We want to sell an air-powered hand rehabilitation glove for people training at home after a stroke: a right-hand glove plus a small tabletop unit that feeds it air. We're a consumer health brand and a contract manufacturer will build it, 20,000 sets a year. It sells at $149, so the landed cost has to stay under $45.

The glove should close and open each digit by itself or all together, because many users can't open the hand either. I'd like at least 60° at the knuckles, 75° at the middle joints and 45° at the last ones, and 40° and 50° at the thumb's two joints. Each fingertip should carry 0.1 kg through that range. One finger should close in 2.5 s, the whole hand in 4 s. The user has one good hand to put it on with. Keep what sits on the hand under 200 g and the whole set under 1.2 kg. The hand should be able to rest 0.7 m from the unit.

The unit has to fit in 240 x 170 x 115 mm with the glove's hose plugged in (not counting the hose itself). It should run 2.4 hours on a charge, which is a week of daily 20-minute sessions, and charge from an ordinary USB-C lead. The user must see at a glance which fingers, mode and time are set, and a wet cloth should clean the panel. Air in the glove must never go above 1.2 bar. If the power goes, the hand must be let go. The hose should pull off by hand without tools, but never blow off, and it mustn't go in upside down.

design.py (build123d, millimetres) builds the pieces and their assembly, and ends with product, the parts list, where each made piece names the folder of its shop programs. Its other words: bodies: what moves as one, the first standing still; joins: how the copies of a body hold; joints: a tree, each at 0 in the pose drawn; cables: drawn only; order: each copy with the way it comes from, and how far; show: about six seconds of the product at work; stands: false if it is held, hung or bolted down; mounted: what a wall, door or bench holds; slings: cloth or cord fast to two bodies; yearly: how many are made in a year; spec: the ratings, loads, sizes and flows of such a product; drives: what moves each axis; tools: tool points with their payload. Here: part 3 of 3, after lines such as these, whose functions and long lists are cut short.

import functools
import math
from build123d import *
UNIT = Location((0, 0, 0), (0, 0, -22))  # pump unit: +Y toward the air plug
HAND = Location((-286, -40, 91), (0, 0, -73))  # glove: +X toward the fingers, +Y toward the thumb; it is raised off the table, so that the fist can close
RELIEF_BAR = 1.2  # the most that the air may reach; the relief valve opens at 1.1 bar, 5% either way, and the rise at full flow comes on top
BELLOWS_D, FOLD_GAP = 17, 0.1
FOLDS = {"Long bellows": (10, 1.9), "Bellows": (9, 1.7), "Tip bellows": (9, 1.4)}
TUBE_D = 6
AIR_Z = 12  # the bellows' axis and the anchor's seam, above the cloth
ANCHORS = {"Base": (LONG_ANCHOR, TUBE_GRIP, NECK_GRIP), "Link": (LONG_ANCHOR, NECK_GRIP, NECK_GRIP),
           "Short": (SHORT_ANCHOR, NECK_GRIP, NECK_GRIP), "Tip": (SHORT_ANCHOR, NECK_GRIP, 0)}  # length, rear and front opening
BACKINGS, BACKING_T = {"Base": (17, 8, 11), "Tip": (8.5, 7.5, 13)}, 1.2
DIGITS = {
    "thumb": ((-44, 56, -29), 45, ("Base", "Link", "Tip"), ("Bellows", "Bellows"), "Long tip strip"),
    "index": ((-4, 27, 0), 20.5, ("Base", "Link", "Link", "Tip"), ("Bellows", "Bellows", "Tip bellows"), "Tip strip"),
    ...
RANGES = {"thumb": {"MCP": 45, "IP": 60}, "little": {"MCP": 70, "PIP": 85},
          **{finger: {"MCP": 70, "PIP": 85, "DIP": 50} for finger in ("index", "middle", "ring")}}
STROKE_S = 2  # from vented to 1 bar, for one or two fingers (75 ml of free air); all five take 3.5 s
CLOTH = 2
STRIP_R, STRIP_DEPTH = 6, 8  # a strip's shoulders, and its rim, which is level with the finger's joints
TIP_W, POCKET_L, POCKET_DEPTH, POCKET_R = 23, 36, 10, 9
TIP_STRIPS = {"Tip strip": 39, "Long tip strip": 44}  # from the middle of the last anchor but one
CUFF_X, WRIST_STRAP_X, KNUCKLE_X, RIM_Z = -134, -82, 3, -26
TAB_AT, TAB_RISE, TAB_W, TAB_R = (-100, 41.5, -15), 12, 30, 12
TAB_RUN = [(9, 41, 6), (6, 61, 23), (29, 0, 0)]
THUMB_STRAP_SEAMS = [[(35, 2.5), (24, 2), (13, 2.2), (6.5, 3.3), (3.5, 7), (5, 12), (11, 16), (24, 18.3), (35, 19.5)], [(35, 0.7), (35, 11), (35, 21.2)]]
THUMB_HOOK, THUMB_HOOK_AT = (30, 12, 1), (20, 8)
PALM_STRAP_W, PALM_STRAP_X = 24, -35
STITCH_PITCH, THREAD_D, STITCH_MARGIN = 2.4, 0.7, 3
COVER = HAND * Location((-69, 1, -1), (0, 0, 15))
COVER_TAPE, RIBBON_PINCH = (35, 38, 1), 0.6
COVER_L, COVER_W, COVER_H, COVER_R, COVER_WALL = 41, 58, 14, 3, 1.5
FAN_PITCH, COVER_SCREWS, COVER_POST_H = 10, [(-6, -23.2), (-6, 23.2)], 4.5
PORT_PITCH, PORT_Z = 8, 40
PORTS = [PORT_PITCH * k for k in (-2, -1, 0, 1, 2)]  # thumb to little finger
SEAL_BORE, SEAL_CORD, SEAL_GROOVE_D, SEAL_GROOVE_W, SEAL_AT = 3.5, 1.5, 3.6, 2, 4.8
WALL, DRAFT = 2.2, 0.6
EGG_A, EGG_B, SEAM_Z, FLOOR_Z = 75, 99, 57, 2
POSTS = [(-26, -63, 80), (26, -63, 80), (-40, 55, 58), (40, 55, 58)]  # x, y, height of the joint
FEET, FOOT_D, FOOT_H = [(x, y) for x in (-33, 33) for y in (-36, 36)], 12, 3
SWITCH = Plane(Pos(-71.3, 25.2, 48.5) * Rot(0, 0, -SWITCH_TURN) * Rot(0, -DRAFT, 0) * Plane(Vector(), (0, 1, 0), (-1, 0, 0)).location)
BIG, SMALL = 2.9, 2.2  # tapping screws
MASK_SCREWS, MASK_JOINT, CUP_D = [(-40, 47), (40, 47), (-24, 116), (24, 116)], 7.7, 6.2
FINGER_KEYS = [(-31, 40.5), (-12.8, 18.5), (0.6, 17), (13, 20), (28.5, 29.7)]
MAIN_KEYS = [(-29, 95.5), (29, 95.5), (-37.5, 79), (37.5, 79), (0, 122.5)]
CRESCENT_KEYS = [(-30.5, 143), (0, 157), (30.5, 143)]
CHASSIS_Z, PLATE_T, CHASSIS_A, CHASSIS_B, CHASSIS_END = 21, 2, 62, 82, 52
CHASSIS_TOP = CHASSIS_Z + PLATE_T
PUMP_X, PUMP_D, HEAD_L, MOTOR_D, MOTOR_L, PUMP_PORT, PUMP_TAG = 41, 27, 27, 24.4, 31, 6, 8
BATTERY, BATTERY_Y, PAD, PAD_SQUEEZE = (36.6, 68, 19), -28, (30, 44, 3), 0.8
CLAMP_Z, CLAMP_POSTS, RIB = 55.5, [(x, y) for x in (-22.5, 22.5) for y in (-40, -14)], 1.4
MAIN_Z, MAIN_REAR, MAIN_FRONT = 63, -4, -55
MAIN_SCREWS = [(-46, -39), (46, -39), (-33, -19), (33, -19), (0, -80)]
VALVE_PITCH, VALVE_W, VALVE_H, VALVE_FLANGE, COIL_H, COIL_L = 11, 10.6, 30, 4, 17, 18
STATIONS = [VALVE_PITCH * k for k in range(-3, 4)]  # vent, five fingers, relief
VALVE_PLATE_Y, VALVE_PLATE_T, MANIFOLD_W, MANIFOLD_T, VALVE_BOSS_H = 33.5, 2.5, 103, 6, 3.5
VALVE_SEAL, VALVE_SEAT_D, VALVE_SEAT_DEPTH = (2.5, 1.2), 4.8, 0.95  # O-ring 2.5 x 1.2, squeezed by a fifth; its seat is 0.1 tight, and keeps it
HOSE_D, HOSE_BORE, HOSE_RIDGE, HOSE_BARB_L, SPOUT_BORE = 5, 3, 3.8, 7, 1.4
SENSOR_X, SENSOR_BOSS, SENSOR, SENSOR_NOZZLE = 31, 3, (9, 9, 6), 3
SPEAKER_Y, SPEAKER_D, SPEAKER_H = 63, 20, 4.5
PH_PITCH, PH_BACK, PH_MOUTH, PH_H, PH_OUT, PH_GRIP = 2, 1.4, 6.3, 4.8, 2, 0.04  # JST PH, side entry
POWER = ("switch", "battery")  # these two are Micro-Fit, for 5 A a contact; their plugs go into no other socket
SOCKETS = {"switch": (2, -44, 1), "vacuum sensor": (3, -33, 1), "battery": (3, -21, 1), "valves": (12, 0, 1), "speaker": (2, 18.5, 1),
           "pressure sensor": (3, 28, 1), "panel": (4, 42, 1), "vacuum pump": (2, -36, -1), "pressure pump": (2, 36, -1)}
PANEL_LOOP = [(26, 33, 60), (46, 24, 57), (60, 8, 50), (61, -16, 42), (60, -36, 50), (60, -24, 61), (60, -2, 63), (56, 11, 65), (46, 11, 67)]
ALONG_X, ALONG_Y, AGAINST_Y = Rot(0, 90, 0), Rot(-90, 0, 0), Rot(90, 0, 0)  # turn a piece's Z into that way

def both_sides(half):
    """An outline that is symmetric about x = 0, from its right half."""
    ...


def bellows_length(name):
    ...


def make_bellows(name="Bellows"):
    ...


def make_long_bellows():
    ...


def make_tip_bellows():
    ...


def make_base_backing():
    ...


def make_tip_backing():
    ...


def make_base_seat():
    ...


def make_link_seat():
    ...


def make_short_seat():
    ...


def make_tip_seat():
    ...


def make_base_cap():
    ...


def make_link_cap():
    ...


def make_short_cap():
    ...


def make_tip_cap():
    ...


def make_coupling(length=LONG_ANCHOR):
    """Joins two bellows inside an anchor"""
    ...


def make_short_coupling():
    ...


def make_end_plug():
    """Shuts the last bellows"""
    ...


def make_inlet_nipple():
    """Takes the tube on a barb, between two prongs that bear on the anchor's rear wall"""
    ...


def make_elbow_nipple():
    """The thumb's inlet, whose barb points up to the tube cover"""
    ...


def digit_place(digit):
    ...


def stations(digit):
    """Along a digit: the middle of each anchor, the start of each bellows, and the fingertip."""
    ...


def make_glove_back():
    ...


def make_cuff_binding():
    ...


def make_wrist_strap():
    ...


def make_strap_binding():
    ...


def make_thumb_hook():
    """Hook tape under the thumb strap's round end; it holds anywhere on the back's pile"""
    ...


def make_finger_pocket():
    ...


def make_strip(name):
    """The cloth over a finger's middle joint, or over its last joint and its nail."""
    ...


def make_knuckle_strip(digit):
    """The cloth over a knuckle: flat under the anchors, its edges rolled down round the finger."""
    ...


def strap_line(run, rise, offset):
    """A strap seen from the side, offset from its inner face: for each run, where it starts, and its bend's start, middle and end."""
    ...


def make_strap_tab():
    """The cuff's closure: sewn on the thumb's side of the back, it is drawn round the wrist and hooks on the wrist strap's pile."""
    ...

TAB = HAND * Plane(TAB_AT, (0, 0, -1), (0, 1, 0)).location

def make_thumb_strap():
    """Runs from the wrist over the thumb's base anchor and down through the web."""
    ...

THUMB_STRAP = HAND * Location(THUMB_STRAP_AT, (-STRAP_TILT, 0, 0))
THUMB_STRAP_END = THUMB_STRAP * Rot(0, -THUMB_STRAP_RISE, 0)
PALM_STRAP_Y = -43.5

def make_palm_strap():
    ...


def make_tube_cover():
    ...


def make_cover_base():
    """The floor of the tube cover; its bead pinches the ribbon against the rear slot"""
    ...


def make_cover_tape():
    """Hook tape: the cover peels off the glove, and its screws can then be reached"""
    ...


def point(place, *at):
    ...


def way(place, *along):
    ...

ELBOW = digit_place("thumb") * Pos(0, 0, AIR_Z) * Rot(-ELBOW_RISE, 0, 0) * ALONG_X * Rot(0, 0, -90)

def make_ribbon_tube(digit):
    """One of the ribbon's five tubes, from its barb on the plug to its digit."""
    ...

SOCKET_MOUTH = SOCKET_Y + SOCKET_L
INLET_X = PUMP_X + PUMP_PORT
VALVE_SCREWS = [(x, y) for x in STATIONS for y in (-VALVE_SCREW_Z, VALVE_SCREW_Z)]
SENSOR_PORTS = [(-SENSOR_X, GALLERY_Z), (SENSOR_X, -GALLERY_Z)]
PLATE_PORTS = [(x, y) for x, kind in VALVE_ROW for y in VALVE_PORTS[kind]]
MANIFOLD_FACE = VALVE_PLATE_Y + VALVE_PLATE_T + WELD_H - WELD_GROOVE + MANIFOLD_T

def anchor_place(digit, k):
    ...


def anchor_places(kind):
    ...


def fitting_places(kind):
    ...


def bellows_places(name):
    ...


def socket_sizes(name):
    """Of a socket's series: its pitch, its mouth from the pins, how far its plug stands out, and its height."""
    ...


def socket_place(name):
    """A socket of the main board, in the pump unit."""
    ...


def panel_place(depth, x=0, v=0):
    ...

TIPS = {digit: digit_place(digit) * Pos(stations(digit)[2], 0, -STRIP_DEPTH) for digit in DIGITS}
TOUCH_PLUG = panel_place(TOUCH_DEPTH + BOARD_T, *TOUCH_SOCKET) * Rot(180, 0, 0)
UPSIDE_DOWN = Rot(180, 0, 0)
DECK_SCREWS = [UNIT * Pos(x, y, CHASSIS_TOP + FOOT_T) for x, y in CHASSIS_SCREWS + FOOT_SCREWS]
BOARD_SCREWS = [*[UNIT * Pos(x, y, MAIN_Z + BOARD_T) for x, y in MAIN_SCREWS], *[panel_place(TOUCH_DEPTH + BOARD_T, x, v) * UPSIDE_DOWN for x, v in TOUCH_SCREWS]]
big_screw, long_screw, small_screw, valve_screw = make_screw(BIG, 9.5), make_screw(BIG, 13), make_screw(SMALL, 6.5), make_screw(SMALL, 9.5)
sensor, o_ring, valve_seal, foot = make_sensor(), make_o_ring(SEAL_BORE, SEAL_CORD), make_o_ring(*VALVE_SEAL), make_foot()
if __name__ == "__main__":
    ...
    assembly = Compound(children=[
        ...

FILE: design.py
        *[UNIT * Pos(x, SOCKET_MOUTH - SEAL_AT, PORT_Z) * ALONG_Y * o_ring for x in PORTS],  # O-ring
        make_ribbon_tube("thumb"),  # Thumb tube-1
        make_ribbon_tube("index"),  # Index tube-1
        make_ribbon_tube("middle"),  # Middle tube-1
        make_ribbon_tube("ring"),  # Ring tube-1
        make_ribbon_tube("little"),  # Little tube-1
        COVER * make_tube_cover(),  # Tube cover-1
        COVER * make_cover_base(),  # Cover base-1
        COVER * Pos(0, 0, -COVER_TAPE[2]) * make_cover_tape(),  # Cover tape-1
        *[COVER * Pos(x, y, COVER_POST_H - COVER_WALL) * UPSIDE_DOWN * small_screw for x, y in COVER_SCREWS],  # Cover screw
        HAND * Pos(0, 0, RIM_Z) * make_glove_back(),  # Glove back-1
        HAND * Pos(0, 0, RIM_Z) * UPSIDE_DOWN * make_wrist_strap(),  # Wrist strap-1
        HAND * Pos(0, 0, RIM_Z) * make_cuff_binding(),  # Cuff binding-1
        HAND * Pos(0, 0, RIM_Z) * UPSIDE_DOWN * make_strap_binding(),  # Strap binding-1
        TAB * make_strap_tab(),  # Strap tab-1
        THUMB_STRAP * make_thumb_strap(),  # Thumb strap-1
        THUMB_STRAP_END * Pos(*THUMB_HOOK_AT, -THUMB_HOOK[2]) * make_thumb_hook(),  # Thumb hook-1
        HAND * Plane((PALM_STRAP_X, PALM_STRAP_Y + CLOTH, RIM_Z), (0, 0, -1), (0, -1, 0)).location * make_palm_strap(),  # Palm strap-1
        digit_place("thumb") * make_knuckle_strip("thumb"),  # Thumb knuckle strip-1
        digit_place("index") * make_knuckle_strip("index"),  # Index knuckle strip-1
        digit_place("middle") * make_knuckle_strip("middle"),  # Middle knuckle strip-1
        digit_place("ring") * make_knuckle_strip("ring"),  # Ring knuckle strip-1
        digit_place("little") * make_knuckle_strip("little"),  # Little knuckle strip-1
        anchor_place("index", 1) * make_strip("index"),  # Index strip-1
        anchor_place("middle", 1) * make_strip("middle"),  # Middle strip-1
        anchor_place("ring", 1) * make_strip("ring"),  # Ring strip-1
        *[anchor_place(digit, -2) * make_strip("Tip strip") for digit in DIGITS if "Tip strip" in DIGITS[digit]],  # Tip strip
        *[anchor_place(digit, -2) * make_strip("Long tip strip") for digit in DIGITS if "Long tip strip" in DIGITS[digit]],  # Long tip strip
        *[place * UPSIDE_DOWN * make_finger_pocket() for place in TIPS.values()],  # Finger pocket
        *[place * Pos(0, 0, -CLOTH) * make_base_backing() for place in anchor_places("Base")],  # Base backing
        *[place * Pos(0, 0, -CLOTH) * make_tip_backing() for place in anchor_places("Tip")],  # Tip backing
        *[place * make_base_seat() for place in anchor_places("Base")],  # Base seat
        *[place * make_link_seat() for place in anchor_places("Link")],  # Link seat
        *[place * make_short_seat() for place in anchor_places("Short")],  # Short seat
        *[place * make_tip_seat() for place in anchor_places("Tip")],  # Tip seat
        *[place * make_base_cap() for place in anchor_places("Base")],  # Base cap
        *[place * make_link_cap() for place in anchor_places("Link")],  # Link cap
        *[place * make_short_cap() for place in anchor_places("Short")],  # Short cap
        *[place * make_tip_cap() for place in anchor_places("Tip")],  # Tip cap
        ELBOW * make_elbow_nipple(),  # Elbow nipple-1
        *[place * make_inlet_nipple() for place in fitting_places("Base")[1:]],  # Inlet nipple
        *[place * make_coupling() for place in fitting_places("Link")],  # Coupling
        *[place * make_short_coupling() for place in fitting_places("Short")],  # Short coupling
        *[place * UPSIDE_DOWN * make_end_plug() for place in fitting_places("Tip")],  # End plug
        *[place * make_long_bellows() for place in bellows_places("Long bellows")],  # Long bellows
        *[place * make_bellows() for place in bellows_places("Bellows")],  # Bellows
        *[place * make_tip_bellows() for place in bellows_places("Tip bellows")],  # Tip bellows
    ])


# ================================================================ the product
def named(name, count):
    return [f"{name}-{k + 1}" for k in range(count)]


def xyz(vector):
    return [round(v, 3) for v in vector]


def digit_copies():
    """For each digit, the names of its seats, caps, fittings, bellows, strips and backings from the base out, and of its pocket."""
    counts, out = {}, {}

    def copy(name):
        counts[name] = counts.get(name, 0) + 1
        return f"{name}-{counts[name]}"

    for digit, (_, _, anchors, sections, tip_strip) in DIGITS.items():
        fitting = {"Base": "Elbow nipple" if digit == "thumb" else "Inlet nipple", "Link": "Coupling", "Short": "Short coupling", "Tip": "End plug"}
        strips = [f"{digit.title()} knuckle strip", *[f"{digit.title()} strip"] * (len(sections) - 2), tip_strip]
        out[digit] = {part: [copy(name) for name in names] for part, names in (
            ("seats", [f"{kind} seat" for kind in anchors]), ("caps", [f"{kind} cap" for kind in anchors]), ("fittings", [fitting[kind] for kind in anchors]),
            ("bellows", sections), ("strips", strips), ("backings", [f"{kind} backing" for kind in BACKINGS]), ("pocket", ["Finger pocket"]), ("tube", [f"{digit.title()} tube"]))}
    return out


def put(copies, along, travel, place=UNIT):
    return {"put": [copies] if isinstance(copies, str) else list(copies), "from": xyz(way(place, *along)), "travel": travel}


def laid_in(copy, how="threaded"):
    return {"put": [copy], "in_place": how}


UP, DOWN, FORE, AFT = (0, 0, 1), (0, 0, -1), (0, -1, 0), (0, 1, 0)
COPIES = digit_copies()
# The air works on the mean of a section's folds, 129 mm2, 19.5 mm above the finger's joint; the folds (TPU of 45 MPa) take nothing while the finger is straight.
# By the joint's range: the least net torque in it, either way, at +1 and -0.6 bar, and at the air's limit of 1.2 bar and the pump's limit of -0.65 bar.
NET_TORQUE = {45: (0.15, 0.16), 50: (0.15, 0.16), 60: (0.14, 0.16), 70: (0.1, 0.12), 85: (0.07, 0.09)}
# The folds' skin stretches by 20% at the mean pitch of a fist, and by 40% on the arch's outer side; the elastomer breaks at 500%.

bodies, joints, drives, slings, tools, flows = {"frame": []}, [], [], [], [], []
# The glove opens flat and has two closures, which are no joins: the strap tab hooks on the wrist strap, and the thumb hook on the back.
glove_joins = [["Glove back-1", cloth, "sew"] for cloth in ("Wrist strap-1", "Strap tab-1", "Palm strap-1", "Cuff binding-1")]
glove_joins += [["Wrist strap-1", "Strap binding-1", "sew"], ["Palm strap-1", "Thumb strap-1", "sew"], ["Thumb strap-1", "Thumb hook-1", "sew"], ["Cover tape-1", "Cover base-1", "glue"]]
glove_joins += [["Glove back-1", "Cover tape-1", "glue"]]
cloth_steps, actuator_steps = [], []
for digit, parts in COPIES.items():
    place, (middles, starts, tip) = digit_place(digit), stations(digit)
    links = ["frame", *[f"{digit} link {k + 1}" for k in range(len(starts))]]
    for k, link in enumerate(links):
        bodies.setdefault(link, []).extend([parts["seats"][k], parts["caps"][k], parts["fittings"][k], *parts["strips"][k:k + 1], *parts["bellows"][max(k - 1, 0):k]])
        glove_joins.append([parts["seats"][k], parts["caps"][k], "snap"])
    for backing, end in zip(parts["backings"], (0, -1)):
        bodies[links[end]].append(backing)
        glove_joins.append([parts["strips"][end], backing, "sew"])
    glove_joins += [[over, under, "sew"] for over, under in zip(parts["strips"], parts["strips"][1:])]
    for k, (joint, travel) in enumerate(RANGES[digit].items()):
        name, strip, bellows = f"{digit} {joint}", parts["strips"][k], parts["bellows"][k]
        middle = starts[k] + bellows_length(DIGITS[digit][3][k]) / 2
        joints.append({"name": name, "type": "hinge", "on": links[k], "moves": links[k + 1], "at": xyz(point(place, middle, 0, 0.5 - STRIP_DEPTH)),
                       "axis": xyz(way(place, 0, 1, 0)), "range": [0, travel], "flexes": strip})
        drives.append({"joint": name, "by": [strip, bellows], "rated": NET_TORQUE[travel][0], "peak": NET_TORQUE[travel][1], "speed": travel / STROKE_S})
        slings.append([bellows, links[k], links[k + 1]])
        glove_joins += [[bellows, fitting, "press"] for fitting in parts["fittings"][k:k + 2]]
        # A short seat stands wholly on the upper layer of its lap.
        glove_joins += [[strip, seat, "sew"] for seat in parts["seats"][k + (DIGITS[digit][2][k] == "Short"):k + 2]]
    bodies[links[-1]] += parts["pocket"]
    glove_joins += [[parts["strips"][0], "Glove back-1", "sew"], [parts["strips"][-1], *parts["pocket"], "sew"],
                    [*parts["tube"], parts["fittings"][0], "press"], [*parts["tube"], "Air plug-1", "press"]]
    tools.append({"on": parts["seats"][-1], "at": xyz(point(place, tip - 8, 0, -STRIP_DEPTH)), "payload_kg": 0.1})
    flows.append({"of": "air", "bar": RELIEF_BAR, "in": xyz(point(UNIT, -INLET_X, VALVE_PLATE_Y / 2, PORT_Z)), "out": xyz(point(place, middles[-1] - 3, 0, AIR_Z)), "bore": 1.2})
    # The seats are sewn on while the strip lies open; only then does the pocket close the fingertip.
    cloth_steps += [{"group": f"{digit} cloth", "steps": [{"put": parts["strips"][:1]}, *[put(strip, DOWN, 20, place) for strip in parts["strips"][1:]],
                                                         put(parts["backings"], DOWN, 15, place), put(parts["seats"], UP, 30, place), put(parts["pocket"], DOWN, 20, place)]},
                    put(f"@{digit} cloth", UP, 40, place)]
    chain = [copy for pair in zip(parts["fittings"], [*parts["bellows"], None]) for copy in pair if copy]
    actuator_steps += [{"group": digit, "steps": [{"put": chain[:1]}, *[put(copy, (1, 0, 0), 15, place) for copy in chain[1:]]]},
                       put(f"@{digit}", UP, 30, place), put(parts["caps"], UP, 20, place)]

SPRINGS = named("Touch spring", len(FINGER_KEYS + MAIN_KEYS)) + named("Short touch spring", len(CRESCENT_KEYS))

PUMP_SOCKETS, REAR_SOCKETS = named("Socket 2P", 2), ["Speaker socket-1", *named("Socket 3P", 2), "Socket 4P-1", "Socket 12P-1"]
POWER_SOCKETS = [f"{name.title()} socket-1" for name in POWER]
MAIN_SOCKETS = PUMP_SOCKETS + REAR_SOCKETS + POWER_SOCKETS
plug_of = lambda socket: socket.replace("Socket", "Plug").replace("socket", "plug")
HOSES = [*named("Outer hose", 2), *named("Inner hose", 2), "Middle hose-1"]
ALL_VALVES = ["Vent valve-1", *named("Finger valve", 5), "Relief valve-1"]
unit_joins = [
    ["Main lens-1", "Upper shell-1", "glue"], ["Crescent lens-1", "Upper shell-1", "glue"], ["Diffuser-1", "Upper shell-1", "glue"],
    *[[spring, "Touch board-1", "solder"] for spring in SPRINGS], ["Socket 4P-2", "Touch board-1", "solder"],
    *[[socket, "Main board-1", "solder"] for socket in [*MAIN_SOCKETS, "Charging socket-1"]],
    *[[plug_of(socket), socket, "press"] for socket in [*PUMP_SOCKETS, *REAR_SOCKETS, "Socket 4P-2"]],  # the plugs hold by their contacts and a detent
    *[[plug_of(socket), socket, "snap"] for socket in POWER_SOCKETS],
    ["Power switch-1", "Lower bowl-1", "snap"], ["Speaker-1", "Lower bowl-1", "glue"], *[[foot, "Lower bowl-1", "glue"] for foot in named("Foot", len(FEET))],
    *[[f"{part}-{k}", f"Pump-{k}", how] for k in (1, 2) for part, how in (("Pump sleeve", "glue"), ("Breather hose", "press"), ("Pump hose", "press"))],
    *[[f"Silencer-{k}", f"Breather hose-{k}", "press"] for k in (1, 2)],
    *[[tube, "Valve plate-1", "press"] for tube in named("Pump hose", 2)], ["Battery pad-1", "Battery-1", "glue"],
    ["Manifold-1", "Valve plate-1", "weld"],  # ultrasonic
    *[[sensor, "Manifold-1", "glue"] for sensor in named("Pressure sensor", 2)], *[[tube, end, "press"] for tube in HOSES for end in ("Manifold-1", "Air socket-1")],
    ["Air plug-1", "Air socket-1", "snap"],
]

ON_PANEL = panel_place(0)
order = [
    {"put": ["Lower bowl-1"]}, put("Speaker-1", UP, 80), put("Chassis-1", UP, 70),
    *[{"group": f"pump {k}", "steps": [{"put": [f"Pump-{k}"]}, put(f"Pump sleeve-{k}", FORE, 40), put(f"Breather hose-{k}", AFT, 15), put(f"Silencer-{k}", DOWN, 15)]} for k in (1, 2)],
    # The air circuit is built and leak-tested on the bench, and lowered in as one.
    {"group": "air circuit", "steps": [{"put": ["Valve plate-1"]}, put("Manifold-1", AFT, 25), put(named("Pressure sensor", 2), AFT, 15), put(named("Valve seal", len(PLATE_PORTS)), FORE, 15),
                                       put(ALL_VALVES, FORE, 15), put(named("Valve screw", len(VALVE_SCREWS)), FORE, 30), put(HOSES, AFT, 20), put("Air socket-1", AFT, 15),
                                       put(named("Pump hose", 2), FORE, 15), put("@pump 1", FORE, 15), put("@pump 2", FORE, 15)]},
    put("@air circuit", UP, 70), put(named("Chassis screw", len(DECK_SCREWS)), UP, 70), put("Power switch-1", UP, 30, UNIT * SWITCH.location),
    put("Battery-1", UP, 70), put("Battery pad-1", UP, 50), put("Pump clamp-1", UP, 50), put(named("Clamp screw", len(CLAMP_POSTS)), UP, 40),
    {"group": "main board", "steps": [{"put": ["Main board-1"]}, put([*MAIN_SOCKETS, "Charging socket-1"], UP, 10)]},
    put("@main board", UP, 30), put(named("Board screw", len(MAIN_SCREWS)), UP, 30),
    put([plug_of(socket) for socket in REAR_SOCKETS + POWER_SOCKETS], AFT, 8), put([plug_of(socket) for socket in PUMP_SOCKETS], FORE, 6),
    {"group": "display", "steps": [{"put": ["Touch board-1"]}, put(SPRINGS, UP, 10, ON_PANEL), put("Socket 4P-2", DOWN, 10, ON_PANEL), put("Plug 4P-2", AFT, 8, TOUCH_PLUG),
                                   put("Light mask-1", UP, 15, ON_PANEL), put(named("Board screw", len(BOARD_SCREWS))[len(MAIN_SCREWS):], DOWN, 20, ON_PANEL)]},
    {"group": "top", "steps": [{"put": ["Upper shell-1"]}, put(["Main lens-1", "Crescent lens-1"], UP, 15, ON_PANEL), put("Diffuser-1", DOWN, 50), put("@display", DOWN, 50),
                               put(named("Mask screw", len(MASK_SCREWS)), DOWN, 50)]},
    # The top lies beside the bowl while its lead is plugged in; then it is hooked over the charging socket, and swung down.
    {"put": ["@top"], "path": [xyz(way(UNIT, 0, -2, 0)), [0, 0, 60]], "turn": {"at": xyz(point(UNIT, 0, -EGG_B, SEAM_Z)), "axis": xyz(way(UNIT, 1, 0, 0)), "angle": 10}},
    put(named("Case screw", len(POSTS)), DOWN, 80), put(named("Foot", len(FEET)), DOWN, 10),
    {"group": "plug", "steps": [{"put": ["Air plug-1"]}, put(named("O-ring", len(PORTS)), FORE, 12)]}, put("@plug", AFT, 30),
    {"group": "cover", "steps": [{"put": ["Cover base-1"]}, put("Tube cover-1", UP, 20), put(named("Cover screw", 2), DOWN, 15), put("Cover tape-1", DOWN, 10)]},
    {"group": "glove", "steps": [{"put": ["Glove back-1"]}, put("Cuff binding-1", UP, 30), put("Wrist strap-1", DOWN, 30), put("Strap binding-1", DOWN, 30),
                                 put("Strap tab-1", (0, 1, -1), 40, HAND), put("Palm strap-1", DOWN, 30),
                                 *cloth_steps, *actuator_steps, put("@cover", UP, 30)]},
    # The tubes are laid into the cover before its screws are driven, and pushed on their barbs before the caps go on; the strap is wrapped round and pressed shut
    put("@glove", UP, 80), *[laid_in(*parts["tube"]) for parts in COPIES.values()], put("Thumb hook-1", UP, 20, THUMB_STRAP), laid_in("Thumb strap-1", "wound"),
]


def cable(points, first, last, d=1.0, finish="black plastic", place=UNIT):
    """A lead through points of the pump unit, leaving along first and arriving along last."""
    spots = [Vector(p) for p in points]
    ways = [first, *[(b - a).normalized() + (c - b).normalized() for a, b, c in zip(spots, spots[1:], spots[2:])], last]
    return {"d": d, "finish": finish, "through": [["frame", xyz(point(place, *p)), xyz(way(place, *w).normalized())] for p, w in zip(spots, ways)]}


def pole(name, k=None):
    """Where a lead enters a plug of the main board; without k, the plug's middle."""
    pitch, mouth, out, height = socket_sizes(name)
    return point(socket_place(name), 0 if k is None else (k - (SOCKETS[name][0] - 1) / 2) * pitch, mouth + out, height / 2)


def leads():
    out, rear = [], VALVE_PLATE_Y - VALVE_FLANGE - COIL_L
    for k, (side, colour) in enumerate(((-1, "red plastic"), (1, "black plastic"))):
        for n, x in enumerate(STATIONS[:-1]):
            end = pole("valves", 2 * n + k)
            out.append(cable([(x + 2 * side, rear + 4, PORT_Z + COIL_H / 2), ((x + 2 * side + end.X) / 2, rear + 2, MAIN_Z - 2), end], UP, FORE, 1.0, colour))
        for name, x in (("vacuum pump", -PUMP_X), ("pressure pump", PUMP_X)):
            end, back, off = pole(name, k), -HEAD_L - MOTOR_L - 2, side * PUMP_TAG * math.sqrt(0.5)
            tag = Vector(x + math.copysign(1, x) * off, back, PORT_Z - off)
            rise = [tag + Vector(-math.copysign(4, x), -6, 6)] if k else []
            out.append(cable([tag, *rise, ((x + 1.5 * side) * 0.94, back - 7, MAIN_Z - 6), (end.X, back - 5, MAIN_Z + 0.5), end], FORE, AFT, 1.2, colour))
        end = pole("switch", k)
        out.append(cable([point(SWITCH.location, 3.5 * side, -2.4, -15), (-55 + side, 20 + 3 * side, MAIN_Z - 3), (end.X - 1.5, 11, MAIN_Z + 3), end], UP, FORE, 1.5, "red plastic"))
        end, x = pole("speaker", k), 4.7 * side
        out.append(cable([(x * 1.6, SPEAKER_Y, FLOOR_Z + WALL + SPEAKER_H - 2), (x, 60, CHASSIS_Z), (x, 57, PORT_Z + 8), (x + 2, 46, MAIN_Z - 4), (end.X - 4, 20, MAIN_Z), end], UP, FORE, 0.9, colour))
    for k, (colour, d) in enumerate((("red", 1.5), ("yellow", 0.9), ("black", 1.5))):
        end = pole("battery", k)
        out.append(cable([(end.X + 14, BATTERY_Y + BATTERY[1] / 2 - 3, CHASSIS_TOP + BATTERY[2]), (end.X + 7, 7, MAIN_Z - 11), (end.X + 1, 10.5, MAIN_Z - 2), end], UP, FORE, d, f"{colour} plastic"))
    for name, (x, y) in zip(("vacuum sensor", "pressure sensor"), SENSOR_PORTS):
        end, at = pole(name), MANIFOLD_FACE + SENSOR_BOSS + SENSOR[2] / 2
        out.append(cable([(x, at, PORT_Z - y + SENSOR[1] / 2), (x, at, PORT_Z + 12), (x, at - 7, MAIN_Z - 3.5), ((x + end.X) / 2, 18, MAIN_Z), end], UP, FORE, 1.8, "grey plastic"))
    inside = UNIT.inverse() * TOUCH_PLUG
    for k, colour in enumerate(("red", "black", "white", "yellow")):
        slack = [Vector(at) + Vector(0.8, 0.4, 0.6) * (k - 1.5) for at in PANEL_LOOP]
        out.append(cable([point(inside, (k - 1.5) * PH_PITCH, PH_MOUTH + PH_OUT, PH_H / 2), *slack, pole("panel", k)], way(inside, 0, 1, 0), FORE, 0.9, f"{colour} plastic"))
    return out


def overlock(digit):
    """The thread that zigzags over the seam between a tip strip and its pocket."""
    place, half, straight = digit_place(digit) * Pos(stations(digit)[2] - TIP_W / 2, 0, -STRIP_DEPTH), TIP_W / 2, POCKET_L - TIP_W / 2
    total, links, through = 2 * straight + math.pi * half, len(RANGES[digit]), []
    count = round(2 * total / STITCH_PITCH)
    for k in range(count + 1):
        s = total * k / count - straight
        turn = min(max(s / half, 0), math.pi)
        reach, z = ((half + THREAD_D / 2, 0.4), (half - 0.6, 5.6))[k % 2]
        x = reach * math.sin(turn) + min(s, 0) + min(math.pi * half - s, 0)
        link = links if x > -half else links - 1
        through.append([f"{digit} link {link}", xyz(point(place, x, -reach * math.cos(turn), z)), xyz(way(place, math.cos(turn), math.sin(turn), 0))])
    return {"d": THREAD_D, "finish": "#c9a27a fabric", "through": through}


def stitching(points):
    """A line of black stitches on the hand's cloth."""
    ways = [(b - a).normalized() for a, b in zip([points[0], *points], [*points[1:], points[-1]])]
    return {"d": THREAD_D, "finish": "#303030 fabric", "through": [["frame", xyz(p), xyz(w)] for p, w in zip(points, ways)]}


def hook_stitches():
    """The seams round the hook ends of the strap tab and the thumb strap, and the one across that strap."""
    half, radius, straight = TAB_W / 2 - STITCH_MARGIN, TAB_R - STITCH_MARGIN, TAB_RUN[-1][0]
    start = strap_line(TAB_RUN, TAB_RISE, CLOTH)[-1][0]
    corner = [(half - radius + radius * math.cos(t), straight - TAB_R + radius * math.sin(t)) for t in (0, math.pi / 4, math.pi / 2)]
    return [stitching([point(TAB, start.X, y, start.Y - along) for y, along in both_sides([(half, 0), *corner])]),
            *[stitching([point(THUMB_STRAP_END, *at, CLOTH) for at in seam]) for seam in THUMB_STRAP_SEAMS]]


def made(material, finish, *names, **more):
    return {name: {"folder": name.lower().replace(" ", "_"), "material": material, "finish": finish, **more} for name in names}


def bought(name, material, finish, **more):
    return {"bought": name, "material": material, "finish": finish, **more}


def pose(share, digits=DIGITS):
    return {f"{digit} {joint}": round(travel * share) for digit in digits for joint, travel in RANGES[digit].items()}


FINGERS = list(DIGITS)[1:]
product = {
    "name": "Pneumatic hand rehabilitation glove with pump unit",
    "yearly": 20000,
    "pieces": {
        **made("ABS", "black plastic", "Lower bowl", "Upper shell", "Light mask", "Tube cover", "Cover base", "Air plug"),
        **made("acetal (POM)", "black plastic", "Air socket", *[f"{kind} backing" for kind in BACKINGS]),
        **made("ABS", "light grey plastic", "Chassis", "Pump clamp", "Valve plate", "Manifold"),
        **made("PC", "clear", "Main lens", "Crescent lens"),  # printed black on the back, but for their windows; the print is left off
        **made("PET", "white plastic", "Diffuser"),
        **made("FR4", "green", "Main board"), **made("FR4", "black paint", "Touch board"), **made("foam", "dark grey foam", "Pump sleeve", "Battery pad"),
        # The cloth is polyurethane foam between two polyester knits, with loop pile on the back and the wrist strap; a hot pad sets its shape, in place of darts
        **made("fabric", "black fabric", "Glove back", "Wrist strap", "Thumb strap", "Palm strap", "Finger pocket"),
        **made("fabric", "black fabric", "Strap tab", "Thumb hook", "Cover tape"),  # nylon hook tape
        **made("fabric", "#2a2a2a fabric", "Cuff binding", "Strap binding"),  # a binding's inner fold is left off
        **made("fabric", "black fabric", *[f"{digit.title()} knuckle strip" for digit in DIGITS], "Index strip", "Middle strip", "Ring strip", *TIP_STRIPS, flexible=True),
        **made("ABS", "white plastic", *[f"{kind} {half}" for kind in ANCHORS for half in ("seat", "cap")]),
        **made("acetal (POM)", "white plastic", "Inlet nipple", "Elbow nipple", "Coupling", "Short coupling", "End plug"),
        # The bellows come from a blow moulder of elastomers, as the ribbon comes from its extruder.
        **{name: bought(f"blow-moulded bellows {BELLOWS_D} x {count} folds, heat-set to {bellows_length(name):.0f} long, polyether TPU Shore 90 A", "TPU", "black rubber", flexible=True) for name, (count, _) in FOLDS.items()},
        # The five tubes are one extrusion, split at its ends; the webs between them are left off
        **{f"{digit.title()} tube": bought("five-way TPU ribbon hose 6 x 3", "TPU", "black rubber", tube=TUBE_D, flexible=True) for digit in DIGITS},
        **{f"{which} hose": bought(f"silicone hose 5 x 3, {which.lower()} length", "silicone", "white rubber", tube=HOSE_D, flexible=True) for which in ("Pump", "Breather", "Outer", "Inner", "Middle")},
        "Pump": bought("370 diaphragm air pump 7.4 V 7 W, 4.5 l/min, +150 / -65 kPa", "steel", "zinc steel", grams=65),
        "Silencer": bought("porous silencer with a 3 mm hose tail", "HDPE", "white plastic"),
        "Finger valve": bought("3/2 solenoid air valve 10 mm, -80 to +150 kPa, 7.4 V 0.9 W", "steel", "dark grey plastic", grams=16),
        "Vent valve": bought("2/2 solenoid vent valve 10 mm, normally open, 7.4 V 0.9 W", "steel", "dark grey plastic", grams=16),
        "Relief valve": bought("spring relief valve 110 kPa +/- 5%, below 120 kPa at 4.5 l/min", "brass", "brass", grams=7),
        "Pressure sensor": bought("gauge pressure sensor module -100 to 200 kPa, 5 V", "PBT-GF30", "black plastic", grams=1.5),
        "Battery": bought("Li-ion pack 2 x 18650, 7.4 V 3400 mAh, with protection board and thermistor", "steel", "blue plastic", grams=100),
        "Speaker": bought("speaker 20 mm 8 ohm 0.5 W", "steel", "black plastic", grams=3),
        "Power switch": {"bought": "SWITCH rocker"},
        "Charging socket": bought("USB Type-C receptacle, 6 pins", "stainless steel 304", "stainless steel", grams=1),
        **{f"{name.title()} socket": bought(f"Molex Micro-Fit 3.0 header 43650-0{SOCKETS[name][0]}00", "PA6", "black plastic") for name in POWER},
        **{f"{name.title()} plug": bought(f"Molex Micro-Fit 3.0 receptacle 43645-0{SOCKETS[name][0]}00", "PA6", "black plastic") for name in POWER},
        "Speaker socket": bought("Molex PicoBlade header 53048-0210", "PA6", "white plastic"),
        "Speaker plug": bought("Molex PicoBlade receptacle 51021-0200", "PA6", "white plastic"),
        **{f"Socket {poles}P": bought(f"JST PH socket S{poles}B-PH-K", "PA6", "white plastic") for poles in (2, 3, 4, 12)},
        **{f"Plug {poles}P": bought(f"JST PH plug PHR-{poles}", "PA6", "white plastic") for poles in (2, 3, 4, 12)},
        "Touch spring": bought("touch key spring 7 x 8 free, with solder leg, tinned", "spring steel", "zinc steel", grams=0.15),
        "Short touch spring": bought("touch key spring 7 x 5 free, with solder leg, tinned", "spring steel", "zinc steel", grams=0.1),
        "O-ring": {"bought": f"ORING {SEAL_BORE}x{SEAL_CORD}"}, "Valve seal": {"bought": "ORING {}x{}".format(*VALVE_SEAL)}, "Foot": {"bought": f"FOOT {FOOT_D}x{FOOT_H}"},
        **{name: {"bought": f"TAPPING {BIG}x9.5"} for name in ("Case screw", "Clamp screw")}, "Chassis screw": {"bought": f"TAPPING {BIG}x13"},
        **{name: {"bought": f"TAPPING {SMALL}x6.5"} for name in ("Board screw", "Mask screw", "Cover screw")}, "Valve screw": {"bought": f"TAPPING {SMALL}x9.5"},
    },
    "bodies": bodies, "joins": unit_joins + glove_joins, "joints": joints, "drives": drives, "slings": slings, "tools": tools, "order": order,
    # Supply
    #   7.4 V, 2.8 A with every pump and valve on, 3.4 A from a full pack while the voice speaks: the protected pack, by two 1.5 mm leads and 5 A contacts, then the 4 A fuse and the rocker switch.
    #   5 V, 0.1 A, and 0.4 A while the voice speaks: the regulator on the main board, behind the switch, for both controllers, the sensors, the voice chip and the lamps.
    #   5 V, 1 A from USB: the charging socket, to the two-cell charger ahead of the switch, which reads the pack's thermistor by a third lead.
    #     Its status output reaches the controller through a resistor, and so feeds nothing while the switch is off.
    # Loads and inputs, each on a keyed plug of the main board
    #   Pressure pump and vacuum pump, 0.95 A each: one low-side MOSFET, flyback diode and 1.25 A resettable fuse each, pulsed and started softly; two 1.2 mm leads each.
    #   Five finger valves and the vent valve, 0.12 A each: one MOSFET and flyback diode each; twelve 1 mm leads to the socket "valves".
    #   Pressure and vacuum sensor: one analogue input each; a three-core lead each.
    #     A finger that works alone is let go by pulses of its valve over 2 s, no faster than the vacuum pump draws: the gallery stays at -0.45 bar, and holds the resting fingers with 0.11 N m.
    #   Speaker, 0.25 A: the voice chip's bridge output; two 0.9 mm leads, on a 1 A plug of a series of its own.
    #   Touch keys with start/pause, digits and lamps: the touch board's controller; four 0.9 mm leads, for 5 V and a serial line.
    #   Rocker switch, the stop: two 1.5 mm leads; it cuts pumps and valves; the fingers then empty through the vacuum gallery and the vent valve.
    "cables": leads() + [overlock(digit) for digit in DIGITS] + hook_stitches(),
    "show": [{"move": pose(0.75, FINGERS), "seconds": 2}, {"move": pose(0.9, ["thumb"]), "seconds": 1.8}, {"move": pose(0), "seconds": 2},
             {"move": pose(0.5, ["index"]), "seconds": 1}, {"move": pose(0, ["index"]), "seconds": 1}],
    "stands": False, "mounted": ["Glove back-1"],  # the pump unit stands on its feet; the glove is not bolted down but worn
    "spec": {"grams": 1000, "volts": 7.4, "watts": 8, "run_hours": 3.1,
             "flows": flows, "loads": [{"in": copy, "bar": RELIEF_BAR} for copy in ("Manifold-1", "Valve plate-1")]},
}
